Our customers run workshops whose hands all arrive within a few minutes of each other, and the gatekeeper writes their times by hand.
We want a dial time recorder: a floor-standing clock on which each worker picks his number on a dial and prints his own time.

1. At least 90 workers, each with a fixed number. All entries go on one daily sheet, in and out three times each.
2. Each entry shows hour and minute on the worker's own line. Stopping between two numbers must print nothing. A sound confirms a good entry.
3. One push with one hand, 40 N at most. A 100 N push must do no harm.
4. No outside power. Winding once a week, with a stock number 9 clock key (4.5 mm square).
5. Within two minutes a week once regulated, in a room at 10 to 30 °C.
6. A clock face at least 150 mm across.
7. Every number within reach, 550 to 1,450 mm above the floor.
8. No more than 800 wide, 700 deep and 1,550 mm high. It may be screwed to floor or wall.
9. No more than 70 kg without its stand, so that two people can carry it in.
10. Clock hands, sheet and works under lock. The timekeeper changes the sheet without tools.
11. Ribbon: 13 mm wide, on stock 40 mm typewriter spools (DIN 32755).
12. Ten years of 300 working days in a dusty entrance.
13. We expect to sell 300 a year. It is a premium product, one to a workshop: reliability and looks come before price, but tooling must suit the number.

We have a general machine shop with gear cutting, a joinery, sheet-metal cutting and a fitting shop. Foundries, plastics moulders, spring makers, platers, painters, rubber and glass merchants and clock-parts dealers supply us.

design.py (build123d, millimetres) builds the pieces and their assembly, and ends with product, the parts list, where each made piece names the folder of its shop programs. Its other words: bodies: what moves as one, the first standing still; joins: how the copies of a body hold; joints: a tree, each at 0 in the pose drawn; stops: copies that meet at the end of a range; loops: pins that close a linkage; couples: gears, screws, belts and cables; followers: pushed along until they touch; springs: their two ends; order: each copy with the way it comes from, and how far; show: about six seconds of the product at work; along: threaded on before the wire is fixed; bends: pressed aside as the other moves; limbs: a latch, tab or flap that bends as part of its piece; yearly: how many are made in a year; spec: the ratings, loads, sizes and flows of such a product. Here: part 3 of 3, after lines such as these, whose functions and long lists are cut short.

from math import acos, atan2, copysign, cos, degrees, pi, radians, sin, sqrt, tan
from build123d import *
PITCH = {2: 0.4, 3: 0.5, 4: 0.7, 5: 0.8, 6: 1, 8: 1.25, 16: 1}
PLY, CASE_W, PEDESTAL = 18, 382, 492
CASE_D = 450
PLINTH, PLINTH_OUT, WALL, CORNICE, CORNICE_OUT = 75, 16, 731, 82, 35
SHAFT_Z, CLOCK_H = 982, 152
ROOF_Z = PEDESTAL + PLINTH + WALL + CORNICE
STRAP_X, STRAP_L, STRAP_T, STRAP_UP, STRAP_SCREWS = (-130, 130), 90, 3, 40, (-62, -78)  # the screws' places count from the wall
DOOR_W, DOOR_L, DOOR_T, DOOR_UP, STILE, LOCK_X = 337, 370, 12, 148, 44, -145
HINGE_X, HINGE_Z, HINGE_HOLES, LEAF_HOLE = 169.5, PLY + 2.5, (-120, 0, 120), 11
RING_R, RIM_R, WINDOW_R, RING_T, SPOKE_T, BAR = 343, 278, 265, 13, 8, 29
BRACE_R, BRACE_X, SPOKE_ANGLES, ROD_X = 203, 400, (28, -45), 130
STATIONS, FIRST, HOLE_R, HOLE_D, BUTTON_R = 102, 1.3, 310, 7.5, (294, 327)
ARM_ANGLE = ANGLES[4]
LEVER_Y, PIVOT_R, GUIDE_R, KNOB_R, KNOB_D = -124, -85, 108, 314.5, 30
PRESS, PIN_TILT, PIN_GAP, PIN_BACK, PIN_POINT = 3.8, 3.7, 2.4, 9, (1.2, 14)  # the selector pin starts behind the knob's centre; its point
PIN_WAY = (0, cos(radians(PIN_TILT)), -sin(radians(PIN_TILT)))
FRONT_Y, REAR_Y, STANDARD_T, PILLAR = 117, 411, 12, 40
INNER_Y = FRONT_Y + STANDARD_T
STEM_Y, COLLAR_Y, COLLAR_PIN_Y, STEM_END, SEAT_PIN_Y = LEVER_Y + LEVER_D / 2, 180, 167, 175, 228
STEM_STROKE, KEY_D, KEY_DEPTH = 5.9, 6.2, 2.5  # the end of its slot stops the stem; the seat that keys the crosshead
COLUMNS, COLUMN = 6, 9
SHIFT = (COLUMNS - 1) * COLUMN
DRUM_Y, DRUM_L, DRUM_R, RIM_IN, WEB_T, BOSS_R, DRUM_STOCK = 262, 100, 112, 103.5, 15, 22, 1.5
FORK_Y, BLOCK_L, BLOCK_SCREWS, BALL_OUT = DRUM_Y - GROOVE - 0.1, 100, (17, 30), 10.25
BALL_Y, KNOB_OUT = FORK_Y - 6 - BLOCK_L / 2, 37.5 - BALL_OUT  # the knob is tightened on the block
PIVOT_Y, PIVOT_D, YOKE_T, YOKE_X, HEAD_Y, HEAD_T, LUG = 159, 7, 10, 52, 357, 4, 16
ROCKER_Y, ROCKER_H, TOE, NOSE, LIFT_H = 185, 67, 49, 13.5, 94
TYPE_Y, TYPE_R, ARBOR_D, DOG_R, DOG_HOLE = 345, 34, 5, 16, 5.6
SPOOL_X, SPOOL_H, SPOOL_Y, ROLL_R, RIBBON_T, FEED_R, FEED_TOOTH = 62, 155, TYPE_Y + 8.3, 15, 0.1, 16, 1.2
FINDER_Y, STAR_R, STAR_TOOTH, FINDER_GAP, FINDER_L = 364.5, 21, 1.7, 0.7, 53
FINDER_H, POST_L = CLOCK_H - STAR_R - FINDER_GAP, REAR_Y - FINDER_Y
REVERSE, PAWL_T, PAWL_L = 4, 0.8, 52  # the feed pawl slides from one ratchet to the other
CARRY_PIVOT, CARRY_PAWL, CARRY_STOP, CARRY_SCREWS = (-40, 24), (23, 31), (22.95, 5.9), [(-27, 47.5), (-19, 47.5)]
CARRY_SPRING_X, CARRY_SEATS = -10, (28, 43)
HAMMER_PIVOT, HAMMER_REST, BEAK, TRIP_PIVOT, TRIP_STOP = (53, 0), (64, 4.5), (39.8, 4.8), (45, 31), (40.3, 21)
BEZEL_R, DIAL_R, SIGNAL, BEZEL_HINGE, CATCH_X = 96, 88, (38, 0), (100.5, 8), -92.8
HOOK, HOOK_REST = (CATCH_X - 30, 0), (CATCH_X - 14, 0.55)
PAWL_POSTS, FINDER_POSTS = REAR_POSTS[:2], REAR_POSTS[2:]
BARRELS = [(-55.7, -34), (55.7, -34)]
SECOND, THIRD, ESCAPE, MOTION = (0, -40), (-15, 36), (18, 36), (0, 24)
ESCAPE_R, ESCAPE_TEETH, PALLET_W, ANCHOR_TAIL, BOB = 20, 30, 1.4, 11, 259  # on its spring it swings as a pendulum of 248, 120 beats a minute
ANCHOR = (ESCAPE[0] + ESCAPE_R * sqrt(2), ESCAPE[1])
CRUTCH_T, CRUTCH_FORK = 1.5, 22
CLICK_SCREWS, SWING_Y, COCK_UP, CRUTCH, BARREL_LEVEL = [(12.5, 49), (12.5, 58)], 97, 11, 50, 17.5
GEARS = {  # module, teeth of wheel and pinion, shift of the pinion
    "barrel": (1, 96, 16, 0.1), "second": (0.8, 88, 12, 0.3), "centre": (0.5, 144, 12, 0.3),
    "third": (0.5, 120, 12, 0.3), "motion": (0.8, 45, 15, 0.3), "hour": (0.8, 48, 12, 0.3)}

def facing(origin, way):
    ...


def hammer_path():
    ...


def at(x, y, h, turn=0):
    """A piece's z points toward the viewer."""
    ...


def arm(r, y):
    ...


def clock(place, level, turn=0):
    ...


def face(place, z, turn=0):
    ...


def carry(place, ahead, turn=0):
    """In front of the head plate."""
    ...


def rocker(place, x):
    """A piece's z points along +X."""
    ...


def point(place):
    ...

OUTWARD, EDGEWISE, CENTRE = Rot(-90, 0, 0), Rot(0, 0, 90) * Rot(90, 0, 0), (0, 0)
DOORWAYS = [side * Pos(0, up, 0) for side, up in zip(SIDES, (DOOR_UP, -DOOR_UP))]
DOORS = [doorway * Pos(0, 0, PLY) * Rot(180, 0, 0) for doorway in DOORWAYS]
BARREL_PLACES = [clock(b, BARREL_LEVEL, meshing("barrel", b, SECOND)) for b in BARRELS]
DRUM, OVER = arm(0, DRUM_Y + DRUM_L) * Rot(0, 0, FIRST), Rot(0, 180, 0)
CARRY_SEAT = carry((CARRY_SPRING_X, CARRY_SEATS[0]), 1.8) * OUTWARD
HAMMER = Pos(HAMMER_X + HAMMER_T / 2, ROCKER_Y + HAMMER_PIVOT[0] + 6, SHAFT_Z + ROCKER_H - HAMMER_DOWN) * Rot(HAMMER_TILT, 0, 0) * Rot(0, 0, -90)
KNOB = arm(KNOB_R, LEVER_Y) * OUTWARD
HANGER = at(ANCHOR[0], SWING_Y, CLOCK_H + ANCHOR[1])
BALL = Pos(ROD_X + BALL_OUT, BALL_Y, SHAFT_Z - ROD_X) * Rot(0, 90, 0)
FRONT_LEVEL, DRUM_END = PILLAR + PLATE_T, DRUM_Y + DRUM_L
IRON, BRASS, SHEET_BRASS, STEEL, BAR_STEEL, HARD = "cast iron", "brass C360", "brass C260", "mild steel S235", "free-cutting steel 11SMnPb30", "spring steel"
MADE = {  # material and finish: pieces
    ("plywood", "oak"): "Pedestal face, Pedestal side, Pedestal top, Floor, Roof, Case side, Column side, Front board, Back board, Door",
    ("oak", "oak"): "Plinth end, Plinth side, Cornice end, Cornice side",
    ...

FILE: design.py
STANDARD_PARTS = {  # board, hinge and bezel hinge screws are bought with security heads: a six-lobed socket with a pin
    "Floor screw": "WOOD 5x35", "Strap screw": "WOOD 4x16", "Hook screw": "TAPPING 3.5x16", "Board screw": "WOOD 4x40", "Hinge screw": "WOOD 3x12", "Hexagon screw": "ISO4017 M8x25", "Impression screw": "ISO4017 M4x25",
    "Fork screw": "ISO7380 M5x30", "Foot screw": "ISO10642 M6x25", "Bearer screw": "WOOD 5x30", "Weight screw": "ISO7045 M6x25", "Lug screw": "ISO7045 M6x25", "Block screw": "ISO7045 M5x16",
    "Yoke screw": "ISO7045 M4x20", "Post screw": "ISO7045 M4x20", "Plate screw": "ISO10642 M4x12", "Finder screw": "ISO7045 M4x12", "Click screw": "ISO7045 M3x8", "Shield screw": "ISO7045 M3x16", "Small screw": "ISO7045 M3x8",
    "Suspension screw": "ISO7045 M3x12", "Bezel hinge screw": "WOOD 3x20", "Set screw": "ISO4026 M6x8", "Crosshead screw": "ISO4026 M6x10", "Small set screw": "ISO4026 M3x4",
    "Hand screw": "ISO7045 M2x5", "Stud": "ROD M8x45", "Pendulum rod": "ROD M4x290", "Nut": "ISO4032 M4", "Rating nut": "DIN466 M4", "Spool nut": "DIN466 M4",
    "Small nut": "ISO4032 M3", "Hand wave washer": "DIN137 M5", "Detent ball": "BALL 6",
    "Guide pin": "ISO2338 3x18", "Pivot pin": "ISO2338 5x26", "Collar pin": "ISO2338 4x32", "Seat pin": "ISO2338 6x18",
    "Drum pin": "ISO2338 6x50", "Dog pin": "ISO2338 3x10", "Stop pin": "ISO2338 3x10", "Lever pin": "ISO2338 3x16", "Ribbon guide": "ISO2338 4x24", "Spring hook": "ISO2338 3x5"}

def thread(male, d, start, end):
    ends_at = [v if isinstance(v, tuple) else (0, 0, v) for v in (start, end)]
    return {"male": male, "d": d, "pitch": PITCH[d], "from": ends_at[0], "to": ends_at[1]}


def unit(name, material, finish=None, **more):
    return {"bought": name, "material": material, "finish": finish or material, **more}


PIECES = {name: {"folder": name.lower().replace(" ", "_"), "material": material, "finish": finish} for (material, finish), names in MADE.items() for name in names.split(", ")}
PIECES |= {name: {"bought": size} for name, size in STANDARD_PARTS.items()}

PIECES |= {
    "Brad": unit("nail 1.6 x 45", "steel", "blackened steel"), "Escutcheon pin": unit("escutcheon nail 1.6 x 12", "brass"),
    "Door glass": unit("glass pane 263 x 296 x 3", "glass", "clear"), "Bezel glass": unit("clock glass 175 x 2", "glass", "clear"),
    "Hinge case leaf": unit("strip hinge 300 x 35", "brass"), "Hinge door leaf": unit("strip hinge 300 x 35", "brass"),
    "Lock body": unit("cam lock 16 mm", "brass", threads=[thread(True, 16, 8, 2 + PLY)]), "Lock cam": unit("cam lock 16 mm", "brass"),
    "Lock nut": unit("ring nut M16 x 1", "brass", threads=[thread(False, 16, 0, 3)]),
    "Bezel hinge foot": unit("bezel hinge 38 mm", "brass", "nickel"),
    "Bezel hinge leaf": unit("bezel hinge 38 mm", "brass", "nickel"),
    "Rocker pivot": unit("shoulder screw DIN 923 M5 x 10, thread lock", "steel", threads=[thread(True, 5, -10.2, -17.2)]),
    "Rocker washer": unit("washer DIN 125 M7", "steel"),
    "Head pivot": unit("shoulder screw DIN 923 M5 x 16, thread lock", "steel", threads=[thread(True, 5, -16.2, -23.2)]),
    "Hammer pivot": unit("shoulder screw DIN 923 M5 x 12, thread lock", "steel", threads=[thread(True, 5, -12.2, -19.2)]),
    "Pawl screw": unit("socket shoulder screw 4 x 3, M3, thread lock", "steel", threads=[thread(True, 3, -3.2, -7.2)]),
    "Slide screw": unit("shoulder screw 5.5 x 1.5, M4, thread lock", "steel", threads=[thread(True, 4, -1.5, -8.5)]),
    "Motion stud": unit("socket shoulder screw 4 x 10, M3", "steel", threads=[thread(True, 3, -10.2, -17.2)]),
    "Ratchet pin": unit("slotted spring pin ISO 8752 1.5 x 10", HARD, "steel"),
    "Clamp screw": unit("knurled thumb screw DIN 653 M3 x 10", "steel", threads=[thread(True, 3, 0, -10)]),
    "Shaft wave washer": unit("wave spring washer 21 x 28, 50 N at 0.7 high", HARD, "steel", flexible=True),
    "Spool wave washer": unit("wave spring washer 6.4 x 12, 6 N at 0.7 high", HARD, "steel", flexible=True),
    "Clutch washer": unit("wave spring washer 5.3 x 10, 35 N at 0.7 high", HARD, "steel", flexible=True),
    "Slide washer": unit("wave spring washer 5.7 x 9, 10 N at 0.7 high", HARD, "steel", flexible=True),
    "Spool": unit("typewriter spool DIN 32755, 40 mm, with a barb for the ribbon", "PS", "black plastic"),
    "Bell": unit("bell gong 55 mm", "brass"),
    "Ribbon": unit("inked ribbon 13 mm x 10 m", "fabric", "black fabric", flexible=True),
    "Record sheet": unit("record sheet 84 x 736, notched ends", "paper", "white paper", flexible=True),
    "Mainspring": unit("eight-day mainspring 16 x 0.5 x 1350, hole ends", HARD, "steel", flexible=True),
    "Suspension top": unit("pendulum suspension 36 mm", "brass"), "Suspension spring": unit("pendulum suspension 36 mm", HARD, "steel", flexible=True),
    "Suspension foot": unit("pendulum suspension 36 mm", "brass", threads=[thread(False, 4, (0, -21, 0), (0, -11, 0))])}
PIECES["Board screw"]["finish"] = "blackened steel"
for name in ("Jumper", "Feed pawl", "Ribbon shield", "Hour hand"):
    PIECES[name]["flexible"] = True
PIECES["Column knob"]["threads"] = [thread(True, 8, 0, 9.5)]
PIECES["Spool spindle"]["threads"] = [thread(True, 4, 30.2, 37)]
PIECES["Catch stud"]["threads"] = [thread(True, 3, 0, 4)]
PIECES["Bezel"]["threads"] = [thread(False, 3, (CATCH_X, 0, 0), (CATCH_X, 0, 6))]
PIECES["Column block"]["threads"] = [thread(False, 8, (0, 23.5, BLOCK_L / 2), (0, 37.5, BLOCK_L / 2))]
PIECES["Pillar"]["threads"] = [thread(False, 4, 0, 10), thread(True, 4, PILLAR + 1.5, PILLAR + 8)]


def named(text):
    """Copies from a list such as "Lever, Guide pin-1:2, Stud-3"."""
    found = []
    for item in text.split(", "):
        name, _, numbers = item.partition("-")
        first, _, last = (numbers or "1").partition(":")
        found += [f"{name}-{k}" for k in range(int(first), int(last or first) + 1)]
    return found


def join(kind, first, others):
    return [[a, b, kind] for a in named(first) for b in named(others)]


def pairs(kind, first, second):
    return [[a, b, kind] for a, b in zip(named(first), named(second))]


X, Y, Z = [1, 0, 0], [0, 1, 0], [0, 0, 1]
LEFT, FRONT, DOWN = [-1, 0, 0], [0, -1, 0], [0, 0, -1]
ALONG, SIDEWAYS = [cos(radians(ARM_ANGLE)), 0, sin(radians(ARM_ANGLE))], [sin(radians(ARM_ANGLE)), 0, -cos(radians(ARM_ANGLE))]


def minus(way):
    return [-v for v in way]


def joint(kind, name, on, place, axis=Y, **more):
    return {"name": name, "type": kind, "on": on, "moves": name, "at": point(place), "axis": axis, **more}


def hinge(name, on, place, axis=Y, **more):
    return joint("hinge", name, on, place, axis, **more)


def geared(follows, drive, name, between, faster=True):
    ratio = GEARS[name][1] / GEARS[name][2]
    return {"follows": follows, "drive": drive, "ratio": -ratio if faster else -1 / ratio, "between": named(between)}


def follower(name, between, **how):
    return {"joint": name, "between": named(between), **(how or {"pushed": True})}


def spring(copy, first, start, second, end):
    return {"copy": copy, "from": [first, point(start)], "to": [second, point(end)]}


def put(text, way=None, travel=60, **more):
    return {"put": [text] if text[0] == "@" else named(text), **({"from": way, "travel": travel} if way else {}), **more}


def group(name, *steps):
    return {"group": name, "steps": list(steps)}


def fitted(piece, base, way=FRONT):
    """A group of two, named for its base."""
    return group(base, put(base), put(piece, way))

BODIES = {
    "frame": "Floor",
    "arm": "Main shaft, Crosshead, Pivot fork, Fork screw, Lever guide, Guide pin-1:2, Pivot pin, Shaft collar-1:2, Shaft wave washer, Set screw-1:2, Crosshead screw, Seat pin, Stem spring",
    "lever": "Lever, Lever rod, Lever pin, Knob, Selector pin",
    "stem": "Stem, Sliding collar, Collar pin",
    "drum": "Drum, Drum hub, Drum bush, Drum pin, Drum facing, Record sheet, Sheet clamp, Balance weight, Weight screw, Clamp screw-1:2",
    "column": "Column fork, Column block, Block screw-1:2, Detent spring, Column knob",
    "detent": "Detent ball",
    "rocker": "Rocker, Stop pin-2, Pawl screw-3",
    "trip": "Trip pawl",
    "hammer": "Hammer lever, Hammer wire, Hammer",
    "head": "Yoke, Head pivot-1:2, Impression screw, Nut-6, Head bar-1:4, Yoke screw-1:4, Head plate, Plate screw-1:4, Pawl screw, Stop pin, Carry block, Carry spring, Jumper, "
            "Small screw-2:3, Ribbon guide-1:2, Ribbon, Ribbon shield, Shield spacer-1:2, Shield screw-1:2",
    "minute type": "Type shaft, Coupling-2, Set collar-4, Minute type wheel, Carry snail, Star wheel, Small set screw-4, Small set screw-6:7",
    "carry": "Carry lever, Pawl screw-2",
    "carry pawl": "Carry pawl",
    "hour type": "Hour type wheel, Hour ratchet",
    **{f"spool {k}": f"Spool spindle-{k}, Spool-{k}, Clutch washer-{k}, Spool nut-{k}, Spool wave washer-{k}, Feed ratchet-{k}" for k in (1, 2)},
    "reverse": "Feed pawl",
    **{f"barrel {k}": f"Barrel-{k}, Barrel cover-{k}, Mainspring-{k}, Barrel hook-{k}" for k in (1, 2)},
    **{f"winding {k}": f"Barrel arbor-{k}, Spring hook-{k}, Winding ratchet-{k}, Ratchet pin-{k}" for k in (1, 2)},
    "second": "Second arbor, Second wheel",
    "centre": "Centre pinion, Centre wheel",
    "hands": "Minute arbor, Set collar-1:3, Hand wave washer, Coupling-1, Dog pin, Small set screw-1:3, Small set screw-5, Cannon pinion, Hand collet, Hand screw, Minute hand",
    "motion": "Motion pinion, Motion wheel",
    "hour": "Hour pipe, Hour wheel, Hour hand",
    "third": "Third arbor, Third wheel",
    "escape": "Escape arbor, Escape wheel",
    "anchor": "Anchor arbor, Anchor, Crutch",
    "pendulum": "Suspension foot, Pendulum rod, Bob, Rating nut-1:2",
    "bezel": "Bezel, Bezel glass, Bezel hinge leaf, Catch stud",
    "catch": "Catch hook",
    **{f"door {k}": f"Door-{k}, Door glass-{k}, Hinge door leaf-{k}, Hinge screw-{3 * k + 4}:{3 * k + 6}, Lock body-{k}, Lock nut-{k}" for k in (1, 2)},
    **{f"lock {k}": f"Lock cam-{k}" for k in (1, 2)}}
STEP = 360 / STATIONS

product = {
    "name": "Dial time recorder",
    "yearly": 300,
    "pieces": PIECES,
    "bodies": {name: named(text) for name, text in BODIES.items()},
    "joins": [
        *join("glue", "Pedestal top", "Pedestal face-1:2, Pedestal side-1:2"), *join("glue", "Pedestal face-1:2", "Pedestal side-1:2"),
        *join("glue", "Floor", "Plinth end-1:2, Plinth side-1:2"), *join("glue", "Roof", "Cornice end-1:2, Cornice side-1:2"),
        *pairs("glue", "Column side, Case side, Column side, Case side", "Plinth side-1:2, Cornice side-1:2"),
        *join("glue", "Label", "Cornice end"), *join("glue", "Front board", "Rosette-1:4"), *join("glue", "Dial", "Signal"),
        *pairs("glue", "Door-1:2, Bezel", "Door glass-1:2, Bezel glass"),  # bedded in silicone
        *join("glue", "Lever rod", "Lever, Knob"),  # retaining compound takes up the play of the pinned sockets
        *join("solder", "Bezel", "Bezel hinge leaf"), *join("crimp", "Suspension spring", "Suspension top, Suspension foot"),
        *join("glue", "Number ring", f"Button-1:{STATIONS - 1}"),
        *pairs("press", "Standard-1:2", "Shaft bush-1:2"),
        *join("press", "Drum", "Drum hub, Drum bush"), *join("glue", "Drum", "Drum facing"), *join("clamp", "Hour pipe", "Hour hand"),
        *join("press", "Crosshead", "Guide pin-1:2"), *join("press", "Head plate", "Ribbon guide-1:2"), *join("press", "Crutch", "Anchor arbor"),
        *pairs("press", "Pivot fork, Knob, Sliding collar, Main shaft, Drum hub, Coupling, Lever rod", "Pivot pin, Selector pin, Collar pin, Seat pin, Drum pin, Dog pin, Lever pin"),
        *pairs("press", "Head plate, Rocker, Rocker lug", "Stop pin-1:3"),
        *pairs("press", "Barrel-1:2, Barrel-1:2, Barrel arbor-1:2, Barrel arbor-1:2", "Barrel cover-1:2, Barrel hook-1:2, Spring hook-1:2, Ratchet pin-1:2"),
        *pairs("press", "Hammer wire, Hammer wire, Hour type wheel, Type shaft, Type shaft, Spool spindle-1:2", "Hammer lever, Hammer, Hour ratchet, Carry snail, Star wheel, Feed ratchet-1:2"),
        *pairs("press", "Second arbor, Centre pinion, Third arbor, Escape arbor, Anchor arbor", "Second wheel, Centre wheel, Third wheel, Escape wheel, Anchor"),
        *pairs("press", "Minute arbor, Motion pinion, Hour pipe", "Cannon pinion, Motion wheel, Hour wheel")],
    # driven joints have a little more range than their drivers use; the winding arbors turn only clockwise
    "joints": [
        hinge("arm", "frame", at(0, 0, 0), holds_by=named("Shaft wave washer, Shaft bush")),
        hinge("lever", "arm", arm(PIVOT_R, LEVER_Y), minus(SIDEWAYS), range=[0, PRESS], holds_by="hand"),
        joint("slide", "stem", "arm", at(0, COLLAR_Y, 0), range=[0, STEM_STROKE + 1]),
        hinge("rocker", "frame", at(0, ROCKER_Y, ROCKER_H), X, range=[-1, 9]),
        hinge("head", "frame", at(0, PIVOT_Y, CLOCK_H), LEFT, range=[-0.2, 1.4]),
        hinge("hammer", "frame", rocker(HAMMER_PIVOT, 0), LEFT, range=[0, 25]),
        hinge("trip", "rocker", rocker(TRIP_PIVOT, 0), LEFT, range=[0, 12]),
        joint("slide", "column", "frame", at(ROD_X, BALL_Y, -ROD_X), range=[0, SHIFT + 0.15], holds_by=named("Detent ball, Index rod")),
        joint("slide", "detent", "column", BALL, X, range=[-0.1, 1]),
        joint("slide", "drum", "arm", at(0, DRUM_Y, 0), range=[-1, SHIFT + 1]),
        *[hinge(name, "head", at(0, TYPE_Y, CLOCK_H)) for name in ("minute type", "hour type")],
        hinge("carry", "head", carry(CARRY_PIVOT, 0), FRONT, range=[-0.5, 7]),
        hinge("carry pawl", "carry", carry(CARRY_PAWL, 0), FRONT, range=[-10, 0.2]),
        joint("slide", "reverse", "frame", at(0, FINDER_Y, PAWL_POSTS[0][1]), LEFT, range=[0, REVERSE], holds_by=named("Slide washer, Feed pawl")),
        *[hinge(f"spool {k}", "head", at(i * SPOOL_X, TYPE_Y, SPOOL_H), holds_by=named(f"Spool wave washer-{k}, Head plate")) for k, i in ((1, -1), (2, 1))],
        *[hinge(f"barrel {k}", "frame", clock(b, 0)) for k, b in enumerate(BARRELS, 1)],
        *[hinge(f"winding {k}", "frame", clock(b, 0), holds_by=named(f"Click-{k}, Winding ratchet-{k}")) for k, b in enumerate(BARRELS, 1)],
        *[hinge(name, "frame", clock(place, 0)) for name, place in (("second", SECOND), ("centre", CENTRE), ("third", THIRD), ("escape", ESCAPE), ("motion", MOTION), ("hour", CENTRE))],
        hinge("hands", "centre", clock(CENTRE, 0), holds_by=named("Hand wave washer, Centre pinion")),  # the clutch on which the time is set
        hinge("anchor", "frame", clock(ANCHOR, 0), range=[-4, 4]),
        hinge("pendulum", "frame", HANGER, range=[-3, 3], flexes="Suspension spring-1"),
        hinge("catch", "frame", face(HOOK, -PLY), FRONT, range=[0, 25], holds_by="hand"),
        hinge("bezel", "frame", at(BEZEL_HINGE[0], -BEZEL_HINGE[1], CLOCK_H), Z, range=[0, 70], after={"catch": 25, "arm": 72}, holds_by="hand"),
        *[hinge(f"door {k}", "frame", doorway * Pos(HINGE_X, 0, HINGE_Z), way, range=[0, 180], after={f"lock {k}": 90}, holds_by="hand") for k, doorway, way in zip((1, 2), DOORWAYS, (Z, DOWN))],
        # the lock's own tumblers hold its cam
        *[hinge(f"lock {k}", f"door {k}", door * Pos(LOCK_X, 0, 0), X, range=[0, 90], holds_by=named(f"Lock cam-{k}, Lock body-{k}")) for k, door in enumerate(DOORS, 1)]],
    "stops": [{"joint": "lever", "at": 0, "between": named("Lever rod, Lever guide")}, {"joint": "lever", "at": PRESS, "between": named("Collar pin, Main shaft")},
              *[{"joint": "column", "at": y, "between": named("Drum pin, Main shaft")} for y in (0, SHIFT + 0.15)],  # with the play of fork and pin
              *[{"joint": "reverse", "at": x, "between": named("Feed pawl, Slide screw")} for x in (0, REVERSE)],
              {"joint": "catch", "at": 0, "between": named("Catch hook, Catch stud")}],
    # the barrels drive the train; it is listed back from the escapement, which times it
    "couples": [
        geared("third", "escape", "third", "Third wheel, Escape arbor", False), geared("centre", "third", "centre", "Centre wheel, Third arbor", False),
        geared("second", "centre", "second", "Second wheel, Centre pinion", False),
        *[geared(f"barrel {k}", "second", "barrel", f"Barrel-{k}, Second arbor", False) for k in (1, 2)],
        geared("motion", "hands", "motion", "Motion wheel, Cannon pinion", False), geared("hour", "motion", "hour", "Hour wheel, Motion pinion", False)],
    "followers": [
        follower("stem", "Stem, Lever", toward=-1), follower("rocker", "Rocker, Sliding collar", toward=-1), follower("head", "Impression screw, Rocker", toward=-1),
        follower("detent", "Detent ball, Index rod", toward=-1), follower("drum", "Drum hub, Column fork"),
        follower("minute type", "Coupling-2, Dog pin"), follower("carry", "Carry lever, Carry snail", toward=-1),
        follower("carry pawl", "Carry pawl, Hour ratchet", toward=-1), follower("hour type", "Hour ratchet, Carry pawl"),
        follower("hammer", "Hammer lever, Trip pawl", toward=-1), follower("trip", "Trip pawl, Hammer lever", toward=-1),
        {"joint": "finder", "between": ["finder", "Star wheel-1"], "toward": -1},
        *[{"joint": f"click {k}", "between": [f"click {k}", f"Winding ratchet-{k}"], "toward": -1} for k in (1, 2)],
        follower("escape", "Escape wheel, Anchor", toward=1, runs_on=360 / ESCAPE_TEETH)],
    # the fork of the crutch straddles the pendulum rod, as a slot does a pin
    "loops": [{"between": ["anchor", "pendulum"], "type": "slot", "at": point(HANGER * Pos(0, CRUTCH_T / 2 - CRUTCH)), "axis": Y, "along": Z}],
    # the type sinks the sheet into its rubber; the feed pawl also turns its ratchet a tooth as the head rises
    "bends": [named("Jumper, Hour ratchet"), *[named(f"Feed pawl, Feed ratchet-{k}") for k in (1, 2)],
              *[["Record sheet-1", other] for other in named("Ribbon, Ribbon shield, Minute type wheel, Hour type wheel")]],
    "limbs": [{"name": f"click {k}", "of": f"Click-{k}", "box": [[9, -1, -1], [15, 43, 3]], "at": point(clock(b, FRONT_LEVEL) * Pos(12.45, 43, 1)), "axis": FRONT, "range": [-0.5, 4]}
              for k, b in enumerate(BARRELS, 1)] + [
              {"name": "finder", "of": "Finder-1", "box": [[3 - FINDER_L, FINDER_H - 7, -1], [1, FINDER_H + 2, 3]], "at": point(at(3 - FINDER_L, FINDER_Y - 1, FINDER_H - 0.25)), "axis": Y, "range": [0, 4]}],
    "springs": [
        spring("Stem spring-1", "arm", at(0, SEAT_PIN_Y - 3, 0), "stem", at(0, STEM_END, 0)),
        spring("Lift spring-1", "head", at(0, PIVOT_Y - 3, LIFT_H), "frame", at(0, INNER_Y - 3, LIFT_H)),
        spring("Detent spring-1", "detent", BALL * Pos(0, 0, 2), "column", BALL * Pos(0, 0, KNOB_OUT - 12)),
        spring("Carry spring-1", "carry", CARRY_SEAT, "head", CARRY_SEAT * Pos(0, 0, CARRY_SEATS[1] - CARRY_SEATS[0])),
        *[spring(f"Mainspring-{k}", f"winding {k}", b * Pos(6.3, 0, 11.25), f"barrel {k}", b * Pos(32.7, 0, 11.25)) for k, b in enumerate(BARREL_PLACES, 1)]],
    "order": [
        put("Pedestal face"), put("Pedestal side-1:2", Y), put("Pedestal top", Z), put("Pedestal face-2", Y),
        group("movement",
              put("Rear plate"), put("Pillar-1:4", FRONT), put("Pillar-5:8", Y), put("Pendulum cock", Y), put("Small screw", FRONT),
              group("centre", put("Centre pinion"), put("Centre wheel", Y), put("Minute arbor", FRONT, 170), put("Set collar", Y, 90), put("Small set screw", X)),
              put("@centre", FRONT, 90), fitted("Second wheel", "Second arbor", Y), put("@Second arbor", FRONT, 100),
              put("Hand wave washer", FRONT, 90), put("Set collar-2:3", FRONT, 90), put("Small set screw-2:3", X, 120),
              fitted("Third wheel", "Third arbor"), put("@Third arbor", FRONT, 100), fitted("Escape wheel", "Escape arbor"), put("@Escape arbor", FRONT, 100),
              fitted("Anchor", "Anchor arbor"), put("@Anchor arbor", FRONT, 100),
              *[step for k in (1, 2) for step in (
                  group(f"arbor {k}", put(f"Barrel arbor-{k}"), put(f"Spring hook-{k}", X)),
                  group(f"barrel {k}", put(f"Barrel-{k}"), put(f"Barrel hook-{k}", path=[list(BARREL_PLACES[k - 1].x_axis.direction * -10), [0, -30, 0]]), put(f"@arbor {k}", FRONT),
                        put(f"Mainspring-{k}", in_place="wound"), put(f"Barrel cover-{k}", FRONT)),
                  put(f"@barrel {k}", FRONT, 100))],
              put("Front plate", FRONT), put("Nut-1:4", FRONT), put("Winding ratchet-1:2", FRONT), put("Ratchet pin", LEFT), put("Ratchet pin-2", X),
              put("Click-1:2", FRONT), put("Click screw-1:4", FRONT), put("Cannon pinion", FRONT),
              fitted("Motion wheel", "Motion pinion", Y), put("@Motion pinion", FRONT), put("Motion stud", FRONT), fitted("Hour wheel", "Hour pipe"), put("@Hour pipe", FRONT),
              put("Small nut-1:5", path=[[0, 9, 0], [0, 0, 80]]), put("Crutch", Y, 90), put("Suspension top, Suspension spring, Suspension foot", Y), put("Suspension screw", Y),
              put("Pendulum rod", DOWN, 300), put("Rating nut-2", DOWN, 80), put("Bob", DOWN, 80), put("Rating nut", DOWN)),
        group("head",
              put("Head plate"), put("Stop pin", FRONT), fitted("Carry snail", "Type shaft", Y), put("@Type shaft", FRONT), put("Star wheel", Y),
              put("Carry lever", FRONT), put("Pawl screw", FRONT), put("Carry pawl", FRONT), put("Pawl screw-2", FRONT), put("Carry spring", Z), put("Carry block", Z),
              fitted("Hour ratchet", "Hour type wheel", Y), put("@Hour type wheel", FRONT, 230), put("Jumper", LEFT), put("Small screw-2:3", FRONT),
              put("Minute type wheel", FRONT, 230), put("Small set screw-7", X, 100),
              put("Ribbon guide-1:2", FRONT), put("Spool spindle-1:2", FRONT), put("Spool wave washer-1:2", Y), put("Feed ratchet-1:2", Y),
              put("Spool-1:2", FRONT), put("Clutch washer-1:2", FRONT), put("Spool nut-1:2", FRONT),
              put("Head bar-1:4", FRONT), put("Plate screw-1:4", Y), put("Set collar-4", FRONT), put("Small set screw-4", X),
              put("Yoke", FRONT), put("Yoke screw-1:4", FRONT), put("Coupling-2", FRONT), put("Small set screw-6", X),
              fitted("Nut-6", "Impression screw", Y), put("@Impression screw", FRONT),
              put("Shield spacer-1:2", DOWN), put("Ribbon shield", DOWN), put("Shield screw-1:2", DOWN), put("Ribbon", in_place="threaded")),
        group("drum",
              put("Drum"), put("Drum hub", FRONT), put("Drum bush", Y), put("Balance weight", Y), put("Weight screw", FRONT),
              put("Drum facing", in_place="wound"), put("Record sheet", in_place="wound"),
              put("Sheet clamp", list(DRUM.y_axis.direction)), *[put(f"Clamp screw-{k}", path=[list(DRUM.y_axis.direction * -20), [0, y, 0]]) for k, y in ((1, 50), (2, -50))]),
        group("shaft",
              put("Main shaft"), put("Seat pin", SIDEWAYS), put("Stem spring", FRONT, 330), put("Stem", FRONT, 300), put("Sliding collar", FRONT, 310), put("Collar pin", SIDEWAYS),
              put("Shaft collar-2", FRONT, 270), put("Set screw-2", SIDEWAYS), put("Shaft wave washer", FRONT, 260)),
        group("column",
              put("Column block"), put("Column fork", Y), put("Block screw-1:2", Y), put("Index rod", Y, 290)),
        group("rear standard",
              put("Standard-2"), put("Shaft bush-2", FRONT), put("Finder post-1:4", FRONT), put("Post screw-6:9", Y), put("Finder", FRONT), put("Finder screw-1:2", FRONT),
              put("Feed pawl", FRONT), put("Slide washer-1:2", FRONT), put("Slide screw-1:2", FRONT)),
        group("plinth", put("Floor"), put("Plinth end", FRONT), put("Plinth end-2", Y), put("Plinth side", X), put("Plinth side-2", LEFT),
              put("Brad-1:2", FRONT), put("Nameplate", FRONT), put("Escutcheon pin-1:2", FRONT)),

        group("works",
              put("Standard"), put("Shaft bush", Y), put("Head lug-1:2, Rocker lug", Y), put("Lug screw-1:3", FRONT), put("Stop pin-3", LEFT, 20), put("Pillar-9", Y), put("Post screw-5", FRONT),
              put("@movement", FRONT, 120), put("Post screw-1:4", Y), put("Bell", Y), put("Nut-5", Y), fitted("Dog pin", "Coupling", Y), put("@Coupling", Y), put("Small set screw-5", X, 30),
              put("Lift spring", Y), put("@head", Y, 80), put("Head pivot", LEFT), put("Head pivot-2", X),
              put("@shaft", Y, 500), put("Shaft collar", FRONT, 250), put("Set screw", SIDEWAYS, 30),
              group("rocker", put("Rocker"), put("Stop pin-2", LEFT), put("Trip pawl", LEFT), put("Pawl screw-3", LEFT)),
              put("@rocker", path=[[-12, 0, 0], [0, 400, 0]]), put("Rocker washer", LEFT), put("Rocker pivot", LEFT),
              group("hammer", put("Hammer lever"), put("Hammer wire", list(HAMMER.x_axis.direction)), put("Hammer", list((HAMMER * facing((0, 0, 0), hammer_path() % 1)).z_axis.direction))),
              put("Rocker washer-2", LEFT), put("@hammer", LEFT, 100), put("Hammer pivot", LEFT), put("@drum", Y, 200), put("Drum pin", SIDEWAYS),
              put("@column", [1, 0, -1], 100), put("Stud-1:4", FRONT), put("Tie rod-1:3", Y), put("Front rod-1:4", FRONT),
              put("@rear standard", Y, 80), put("Hexagon screw-5:8", Y), put("Bearer-1:2", DOWN), put("Foot screw-1:4", DOWN), put("@plinth", DOWN, 100),
              *[put(f"Bearer screw-{k}:{k + 2}", path=[[0, 0, 90], [x, 0, 0]]) for k, x in ((1, -120), (4, 120))]),
        put("@works", Z), put("Floor screw-1:2", Z),
        *[step for k, way, side in ((1, X, "Column side"), (2, LEFT, "Case side")) for step in (
            group(f"side {k}", put(side), fitted(f"Door glass-{k}", f"Door-{k}", minus(way)), put(f"@Door-{k}", way), put(f"Lock body-{k}", way), put(f"Lock nut-{k}", minus(way)), put(f"Lock cam-{k}", minus(way)),
                  put(f"Hinge case leaf-{k}, Hinge door leaf-{k}", way), put(f"Hinge screw-{3 * k - 2}:{3 * k}, Hinge screw-{3 * k + 4}:{3 * k + 6}", way)),
            put(f"@side {k}", Z, 760))],
        put("Column scale", X), put("Escutcheon pin-6:7", X), put("Detent ball", X, 80), put("Detent spring", X, 80), put("Column knob", X, 80),
        group("cornice", put("Roof"), put("Cornice end", FRONT), put("Cornice end-2", Y), put("Cornice side", X), put("Cornice side-2", LEFT), put("Label", FRONT),
              put("Wall strap-1:2", Z), put("Strap screw-1:4", Z)),
        put("@cornice", Z),
        group("front", put("Front board"), put("Rosette-1:4", FRONT), fitted("Signal", "Dial", Y), put("@Dial", FRONT), put("Escutcheon pin-3:5", FRONT), put("Escutcheon pin-8", Y)),
        put("@front", FRONT, 160), put("Board screw-1:4", FRONT),
        put("Hour hand", FRONT), put("Minute hand", FRONT), put("Hand collet", FRONT), put("Hand screw", FRONT),
        group("bezel", put("Bezel"), put("Bezel hinge leaf, Bezel hinge foot", X), put("Bezel glass", Y), put("Catch stud", Y)),
        put("@bezel", FRONT, 140), put("Bezel hinge screw-1:2", FRONT),
        put("Catch hook", path=[[0, 0, 80], [0, 500, 0]]), put("Hook screw", path=[[0, 40, 0], [0, 0, 80], [0, 500, 0]]), put("Back board", Y), put("Board screw-5:8", Y),
        fitted(f"Button-1:{STATIONS - 1}", "Number ring"), put("@Number ring", FRONT, 80), put("Hexagon screw-1:4", FRONT),
        group("lever", put("Lever"), put("Lever rod", ALONG), put("Lever pin", SIDEWAYS), put("Knob", ALONG), put("Selector pin", list((KNOB * facing((0, 0, 0), PIN_WAY)).z_axis.direction))),
        group("arm", put("Crosshead"), put("Pivot fork", FRONT), put("Fork screw", Y), put("@lever", FRONT), put("Pivot pin", SIDEWAYS), put("Lever guide", FRONT, 80), put("Guide pin-1:2", SIDEWAYS)),
        put("@arm", FRONT), put("Crosshead screw", SIDEWAYS, 30)],
    "spec": {"size": [2 * RING_R, CASE_D + CORNICE_OUT - LEVER_Y + KNOB_D / 2, ROOF_Z + STRAP_UP],
             "work": [{"drive": "lever", "by": "hand", "out": "head", "travel": 1.1, "newtons": 80 * (TYPE_Y - PIVOT_Y)}],
             "loads": [{"joint": "lever", "newtons": 100}]},
    "show": [
        {"move": {"pendulum": 3, "arm": 10 * STEP}, "seconds": 0.5}, {"move": {"pendulum": -3, "arm": 25 * STEP}, "seconds": 0.5},
        {"move": {"pendulum": 3, "lever": PRESS}, "seconds": 0.5}, {"move": {"pendulum": -3, "lever": 0}, "seconds": 0.5},
        {"move": {"pendulum": 3, "column": 3 * COLUMN, "arm": -16 * STEP}, "seconds": 1}, {"move": {"pendulum": -3, "hands": 180}, "seconds": 1},
        {"move": {"pendulum": 3, "hands": 363.6}, "seconds": 1},
        {"move": {"pendulum": -3, "lever": PRESS}, "seconds": 0.5}, {"move": {"pendulum": 0, "lever": 0}, "seconds": 0.5}]}
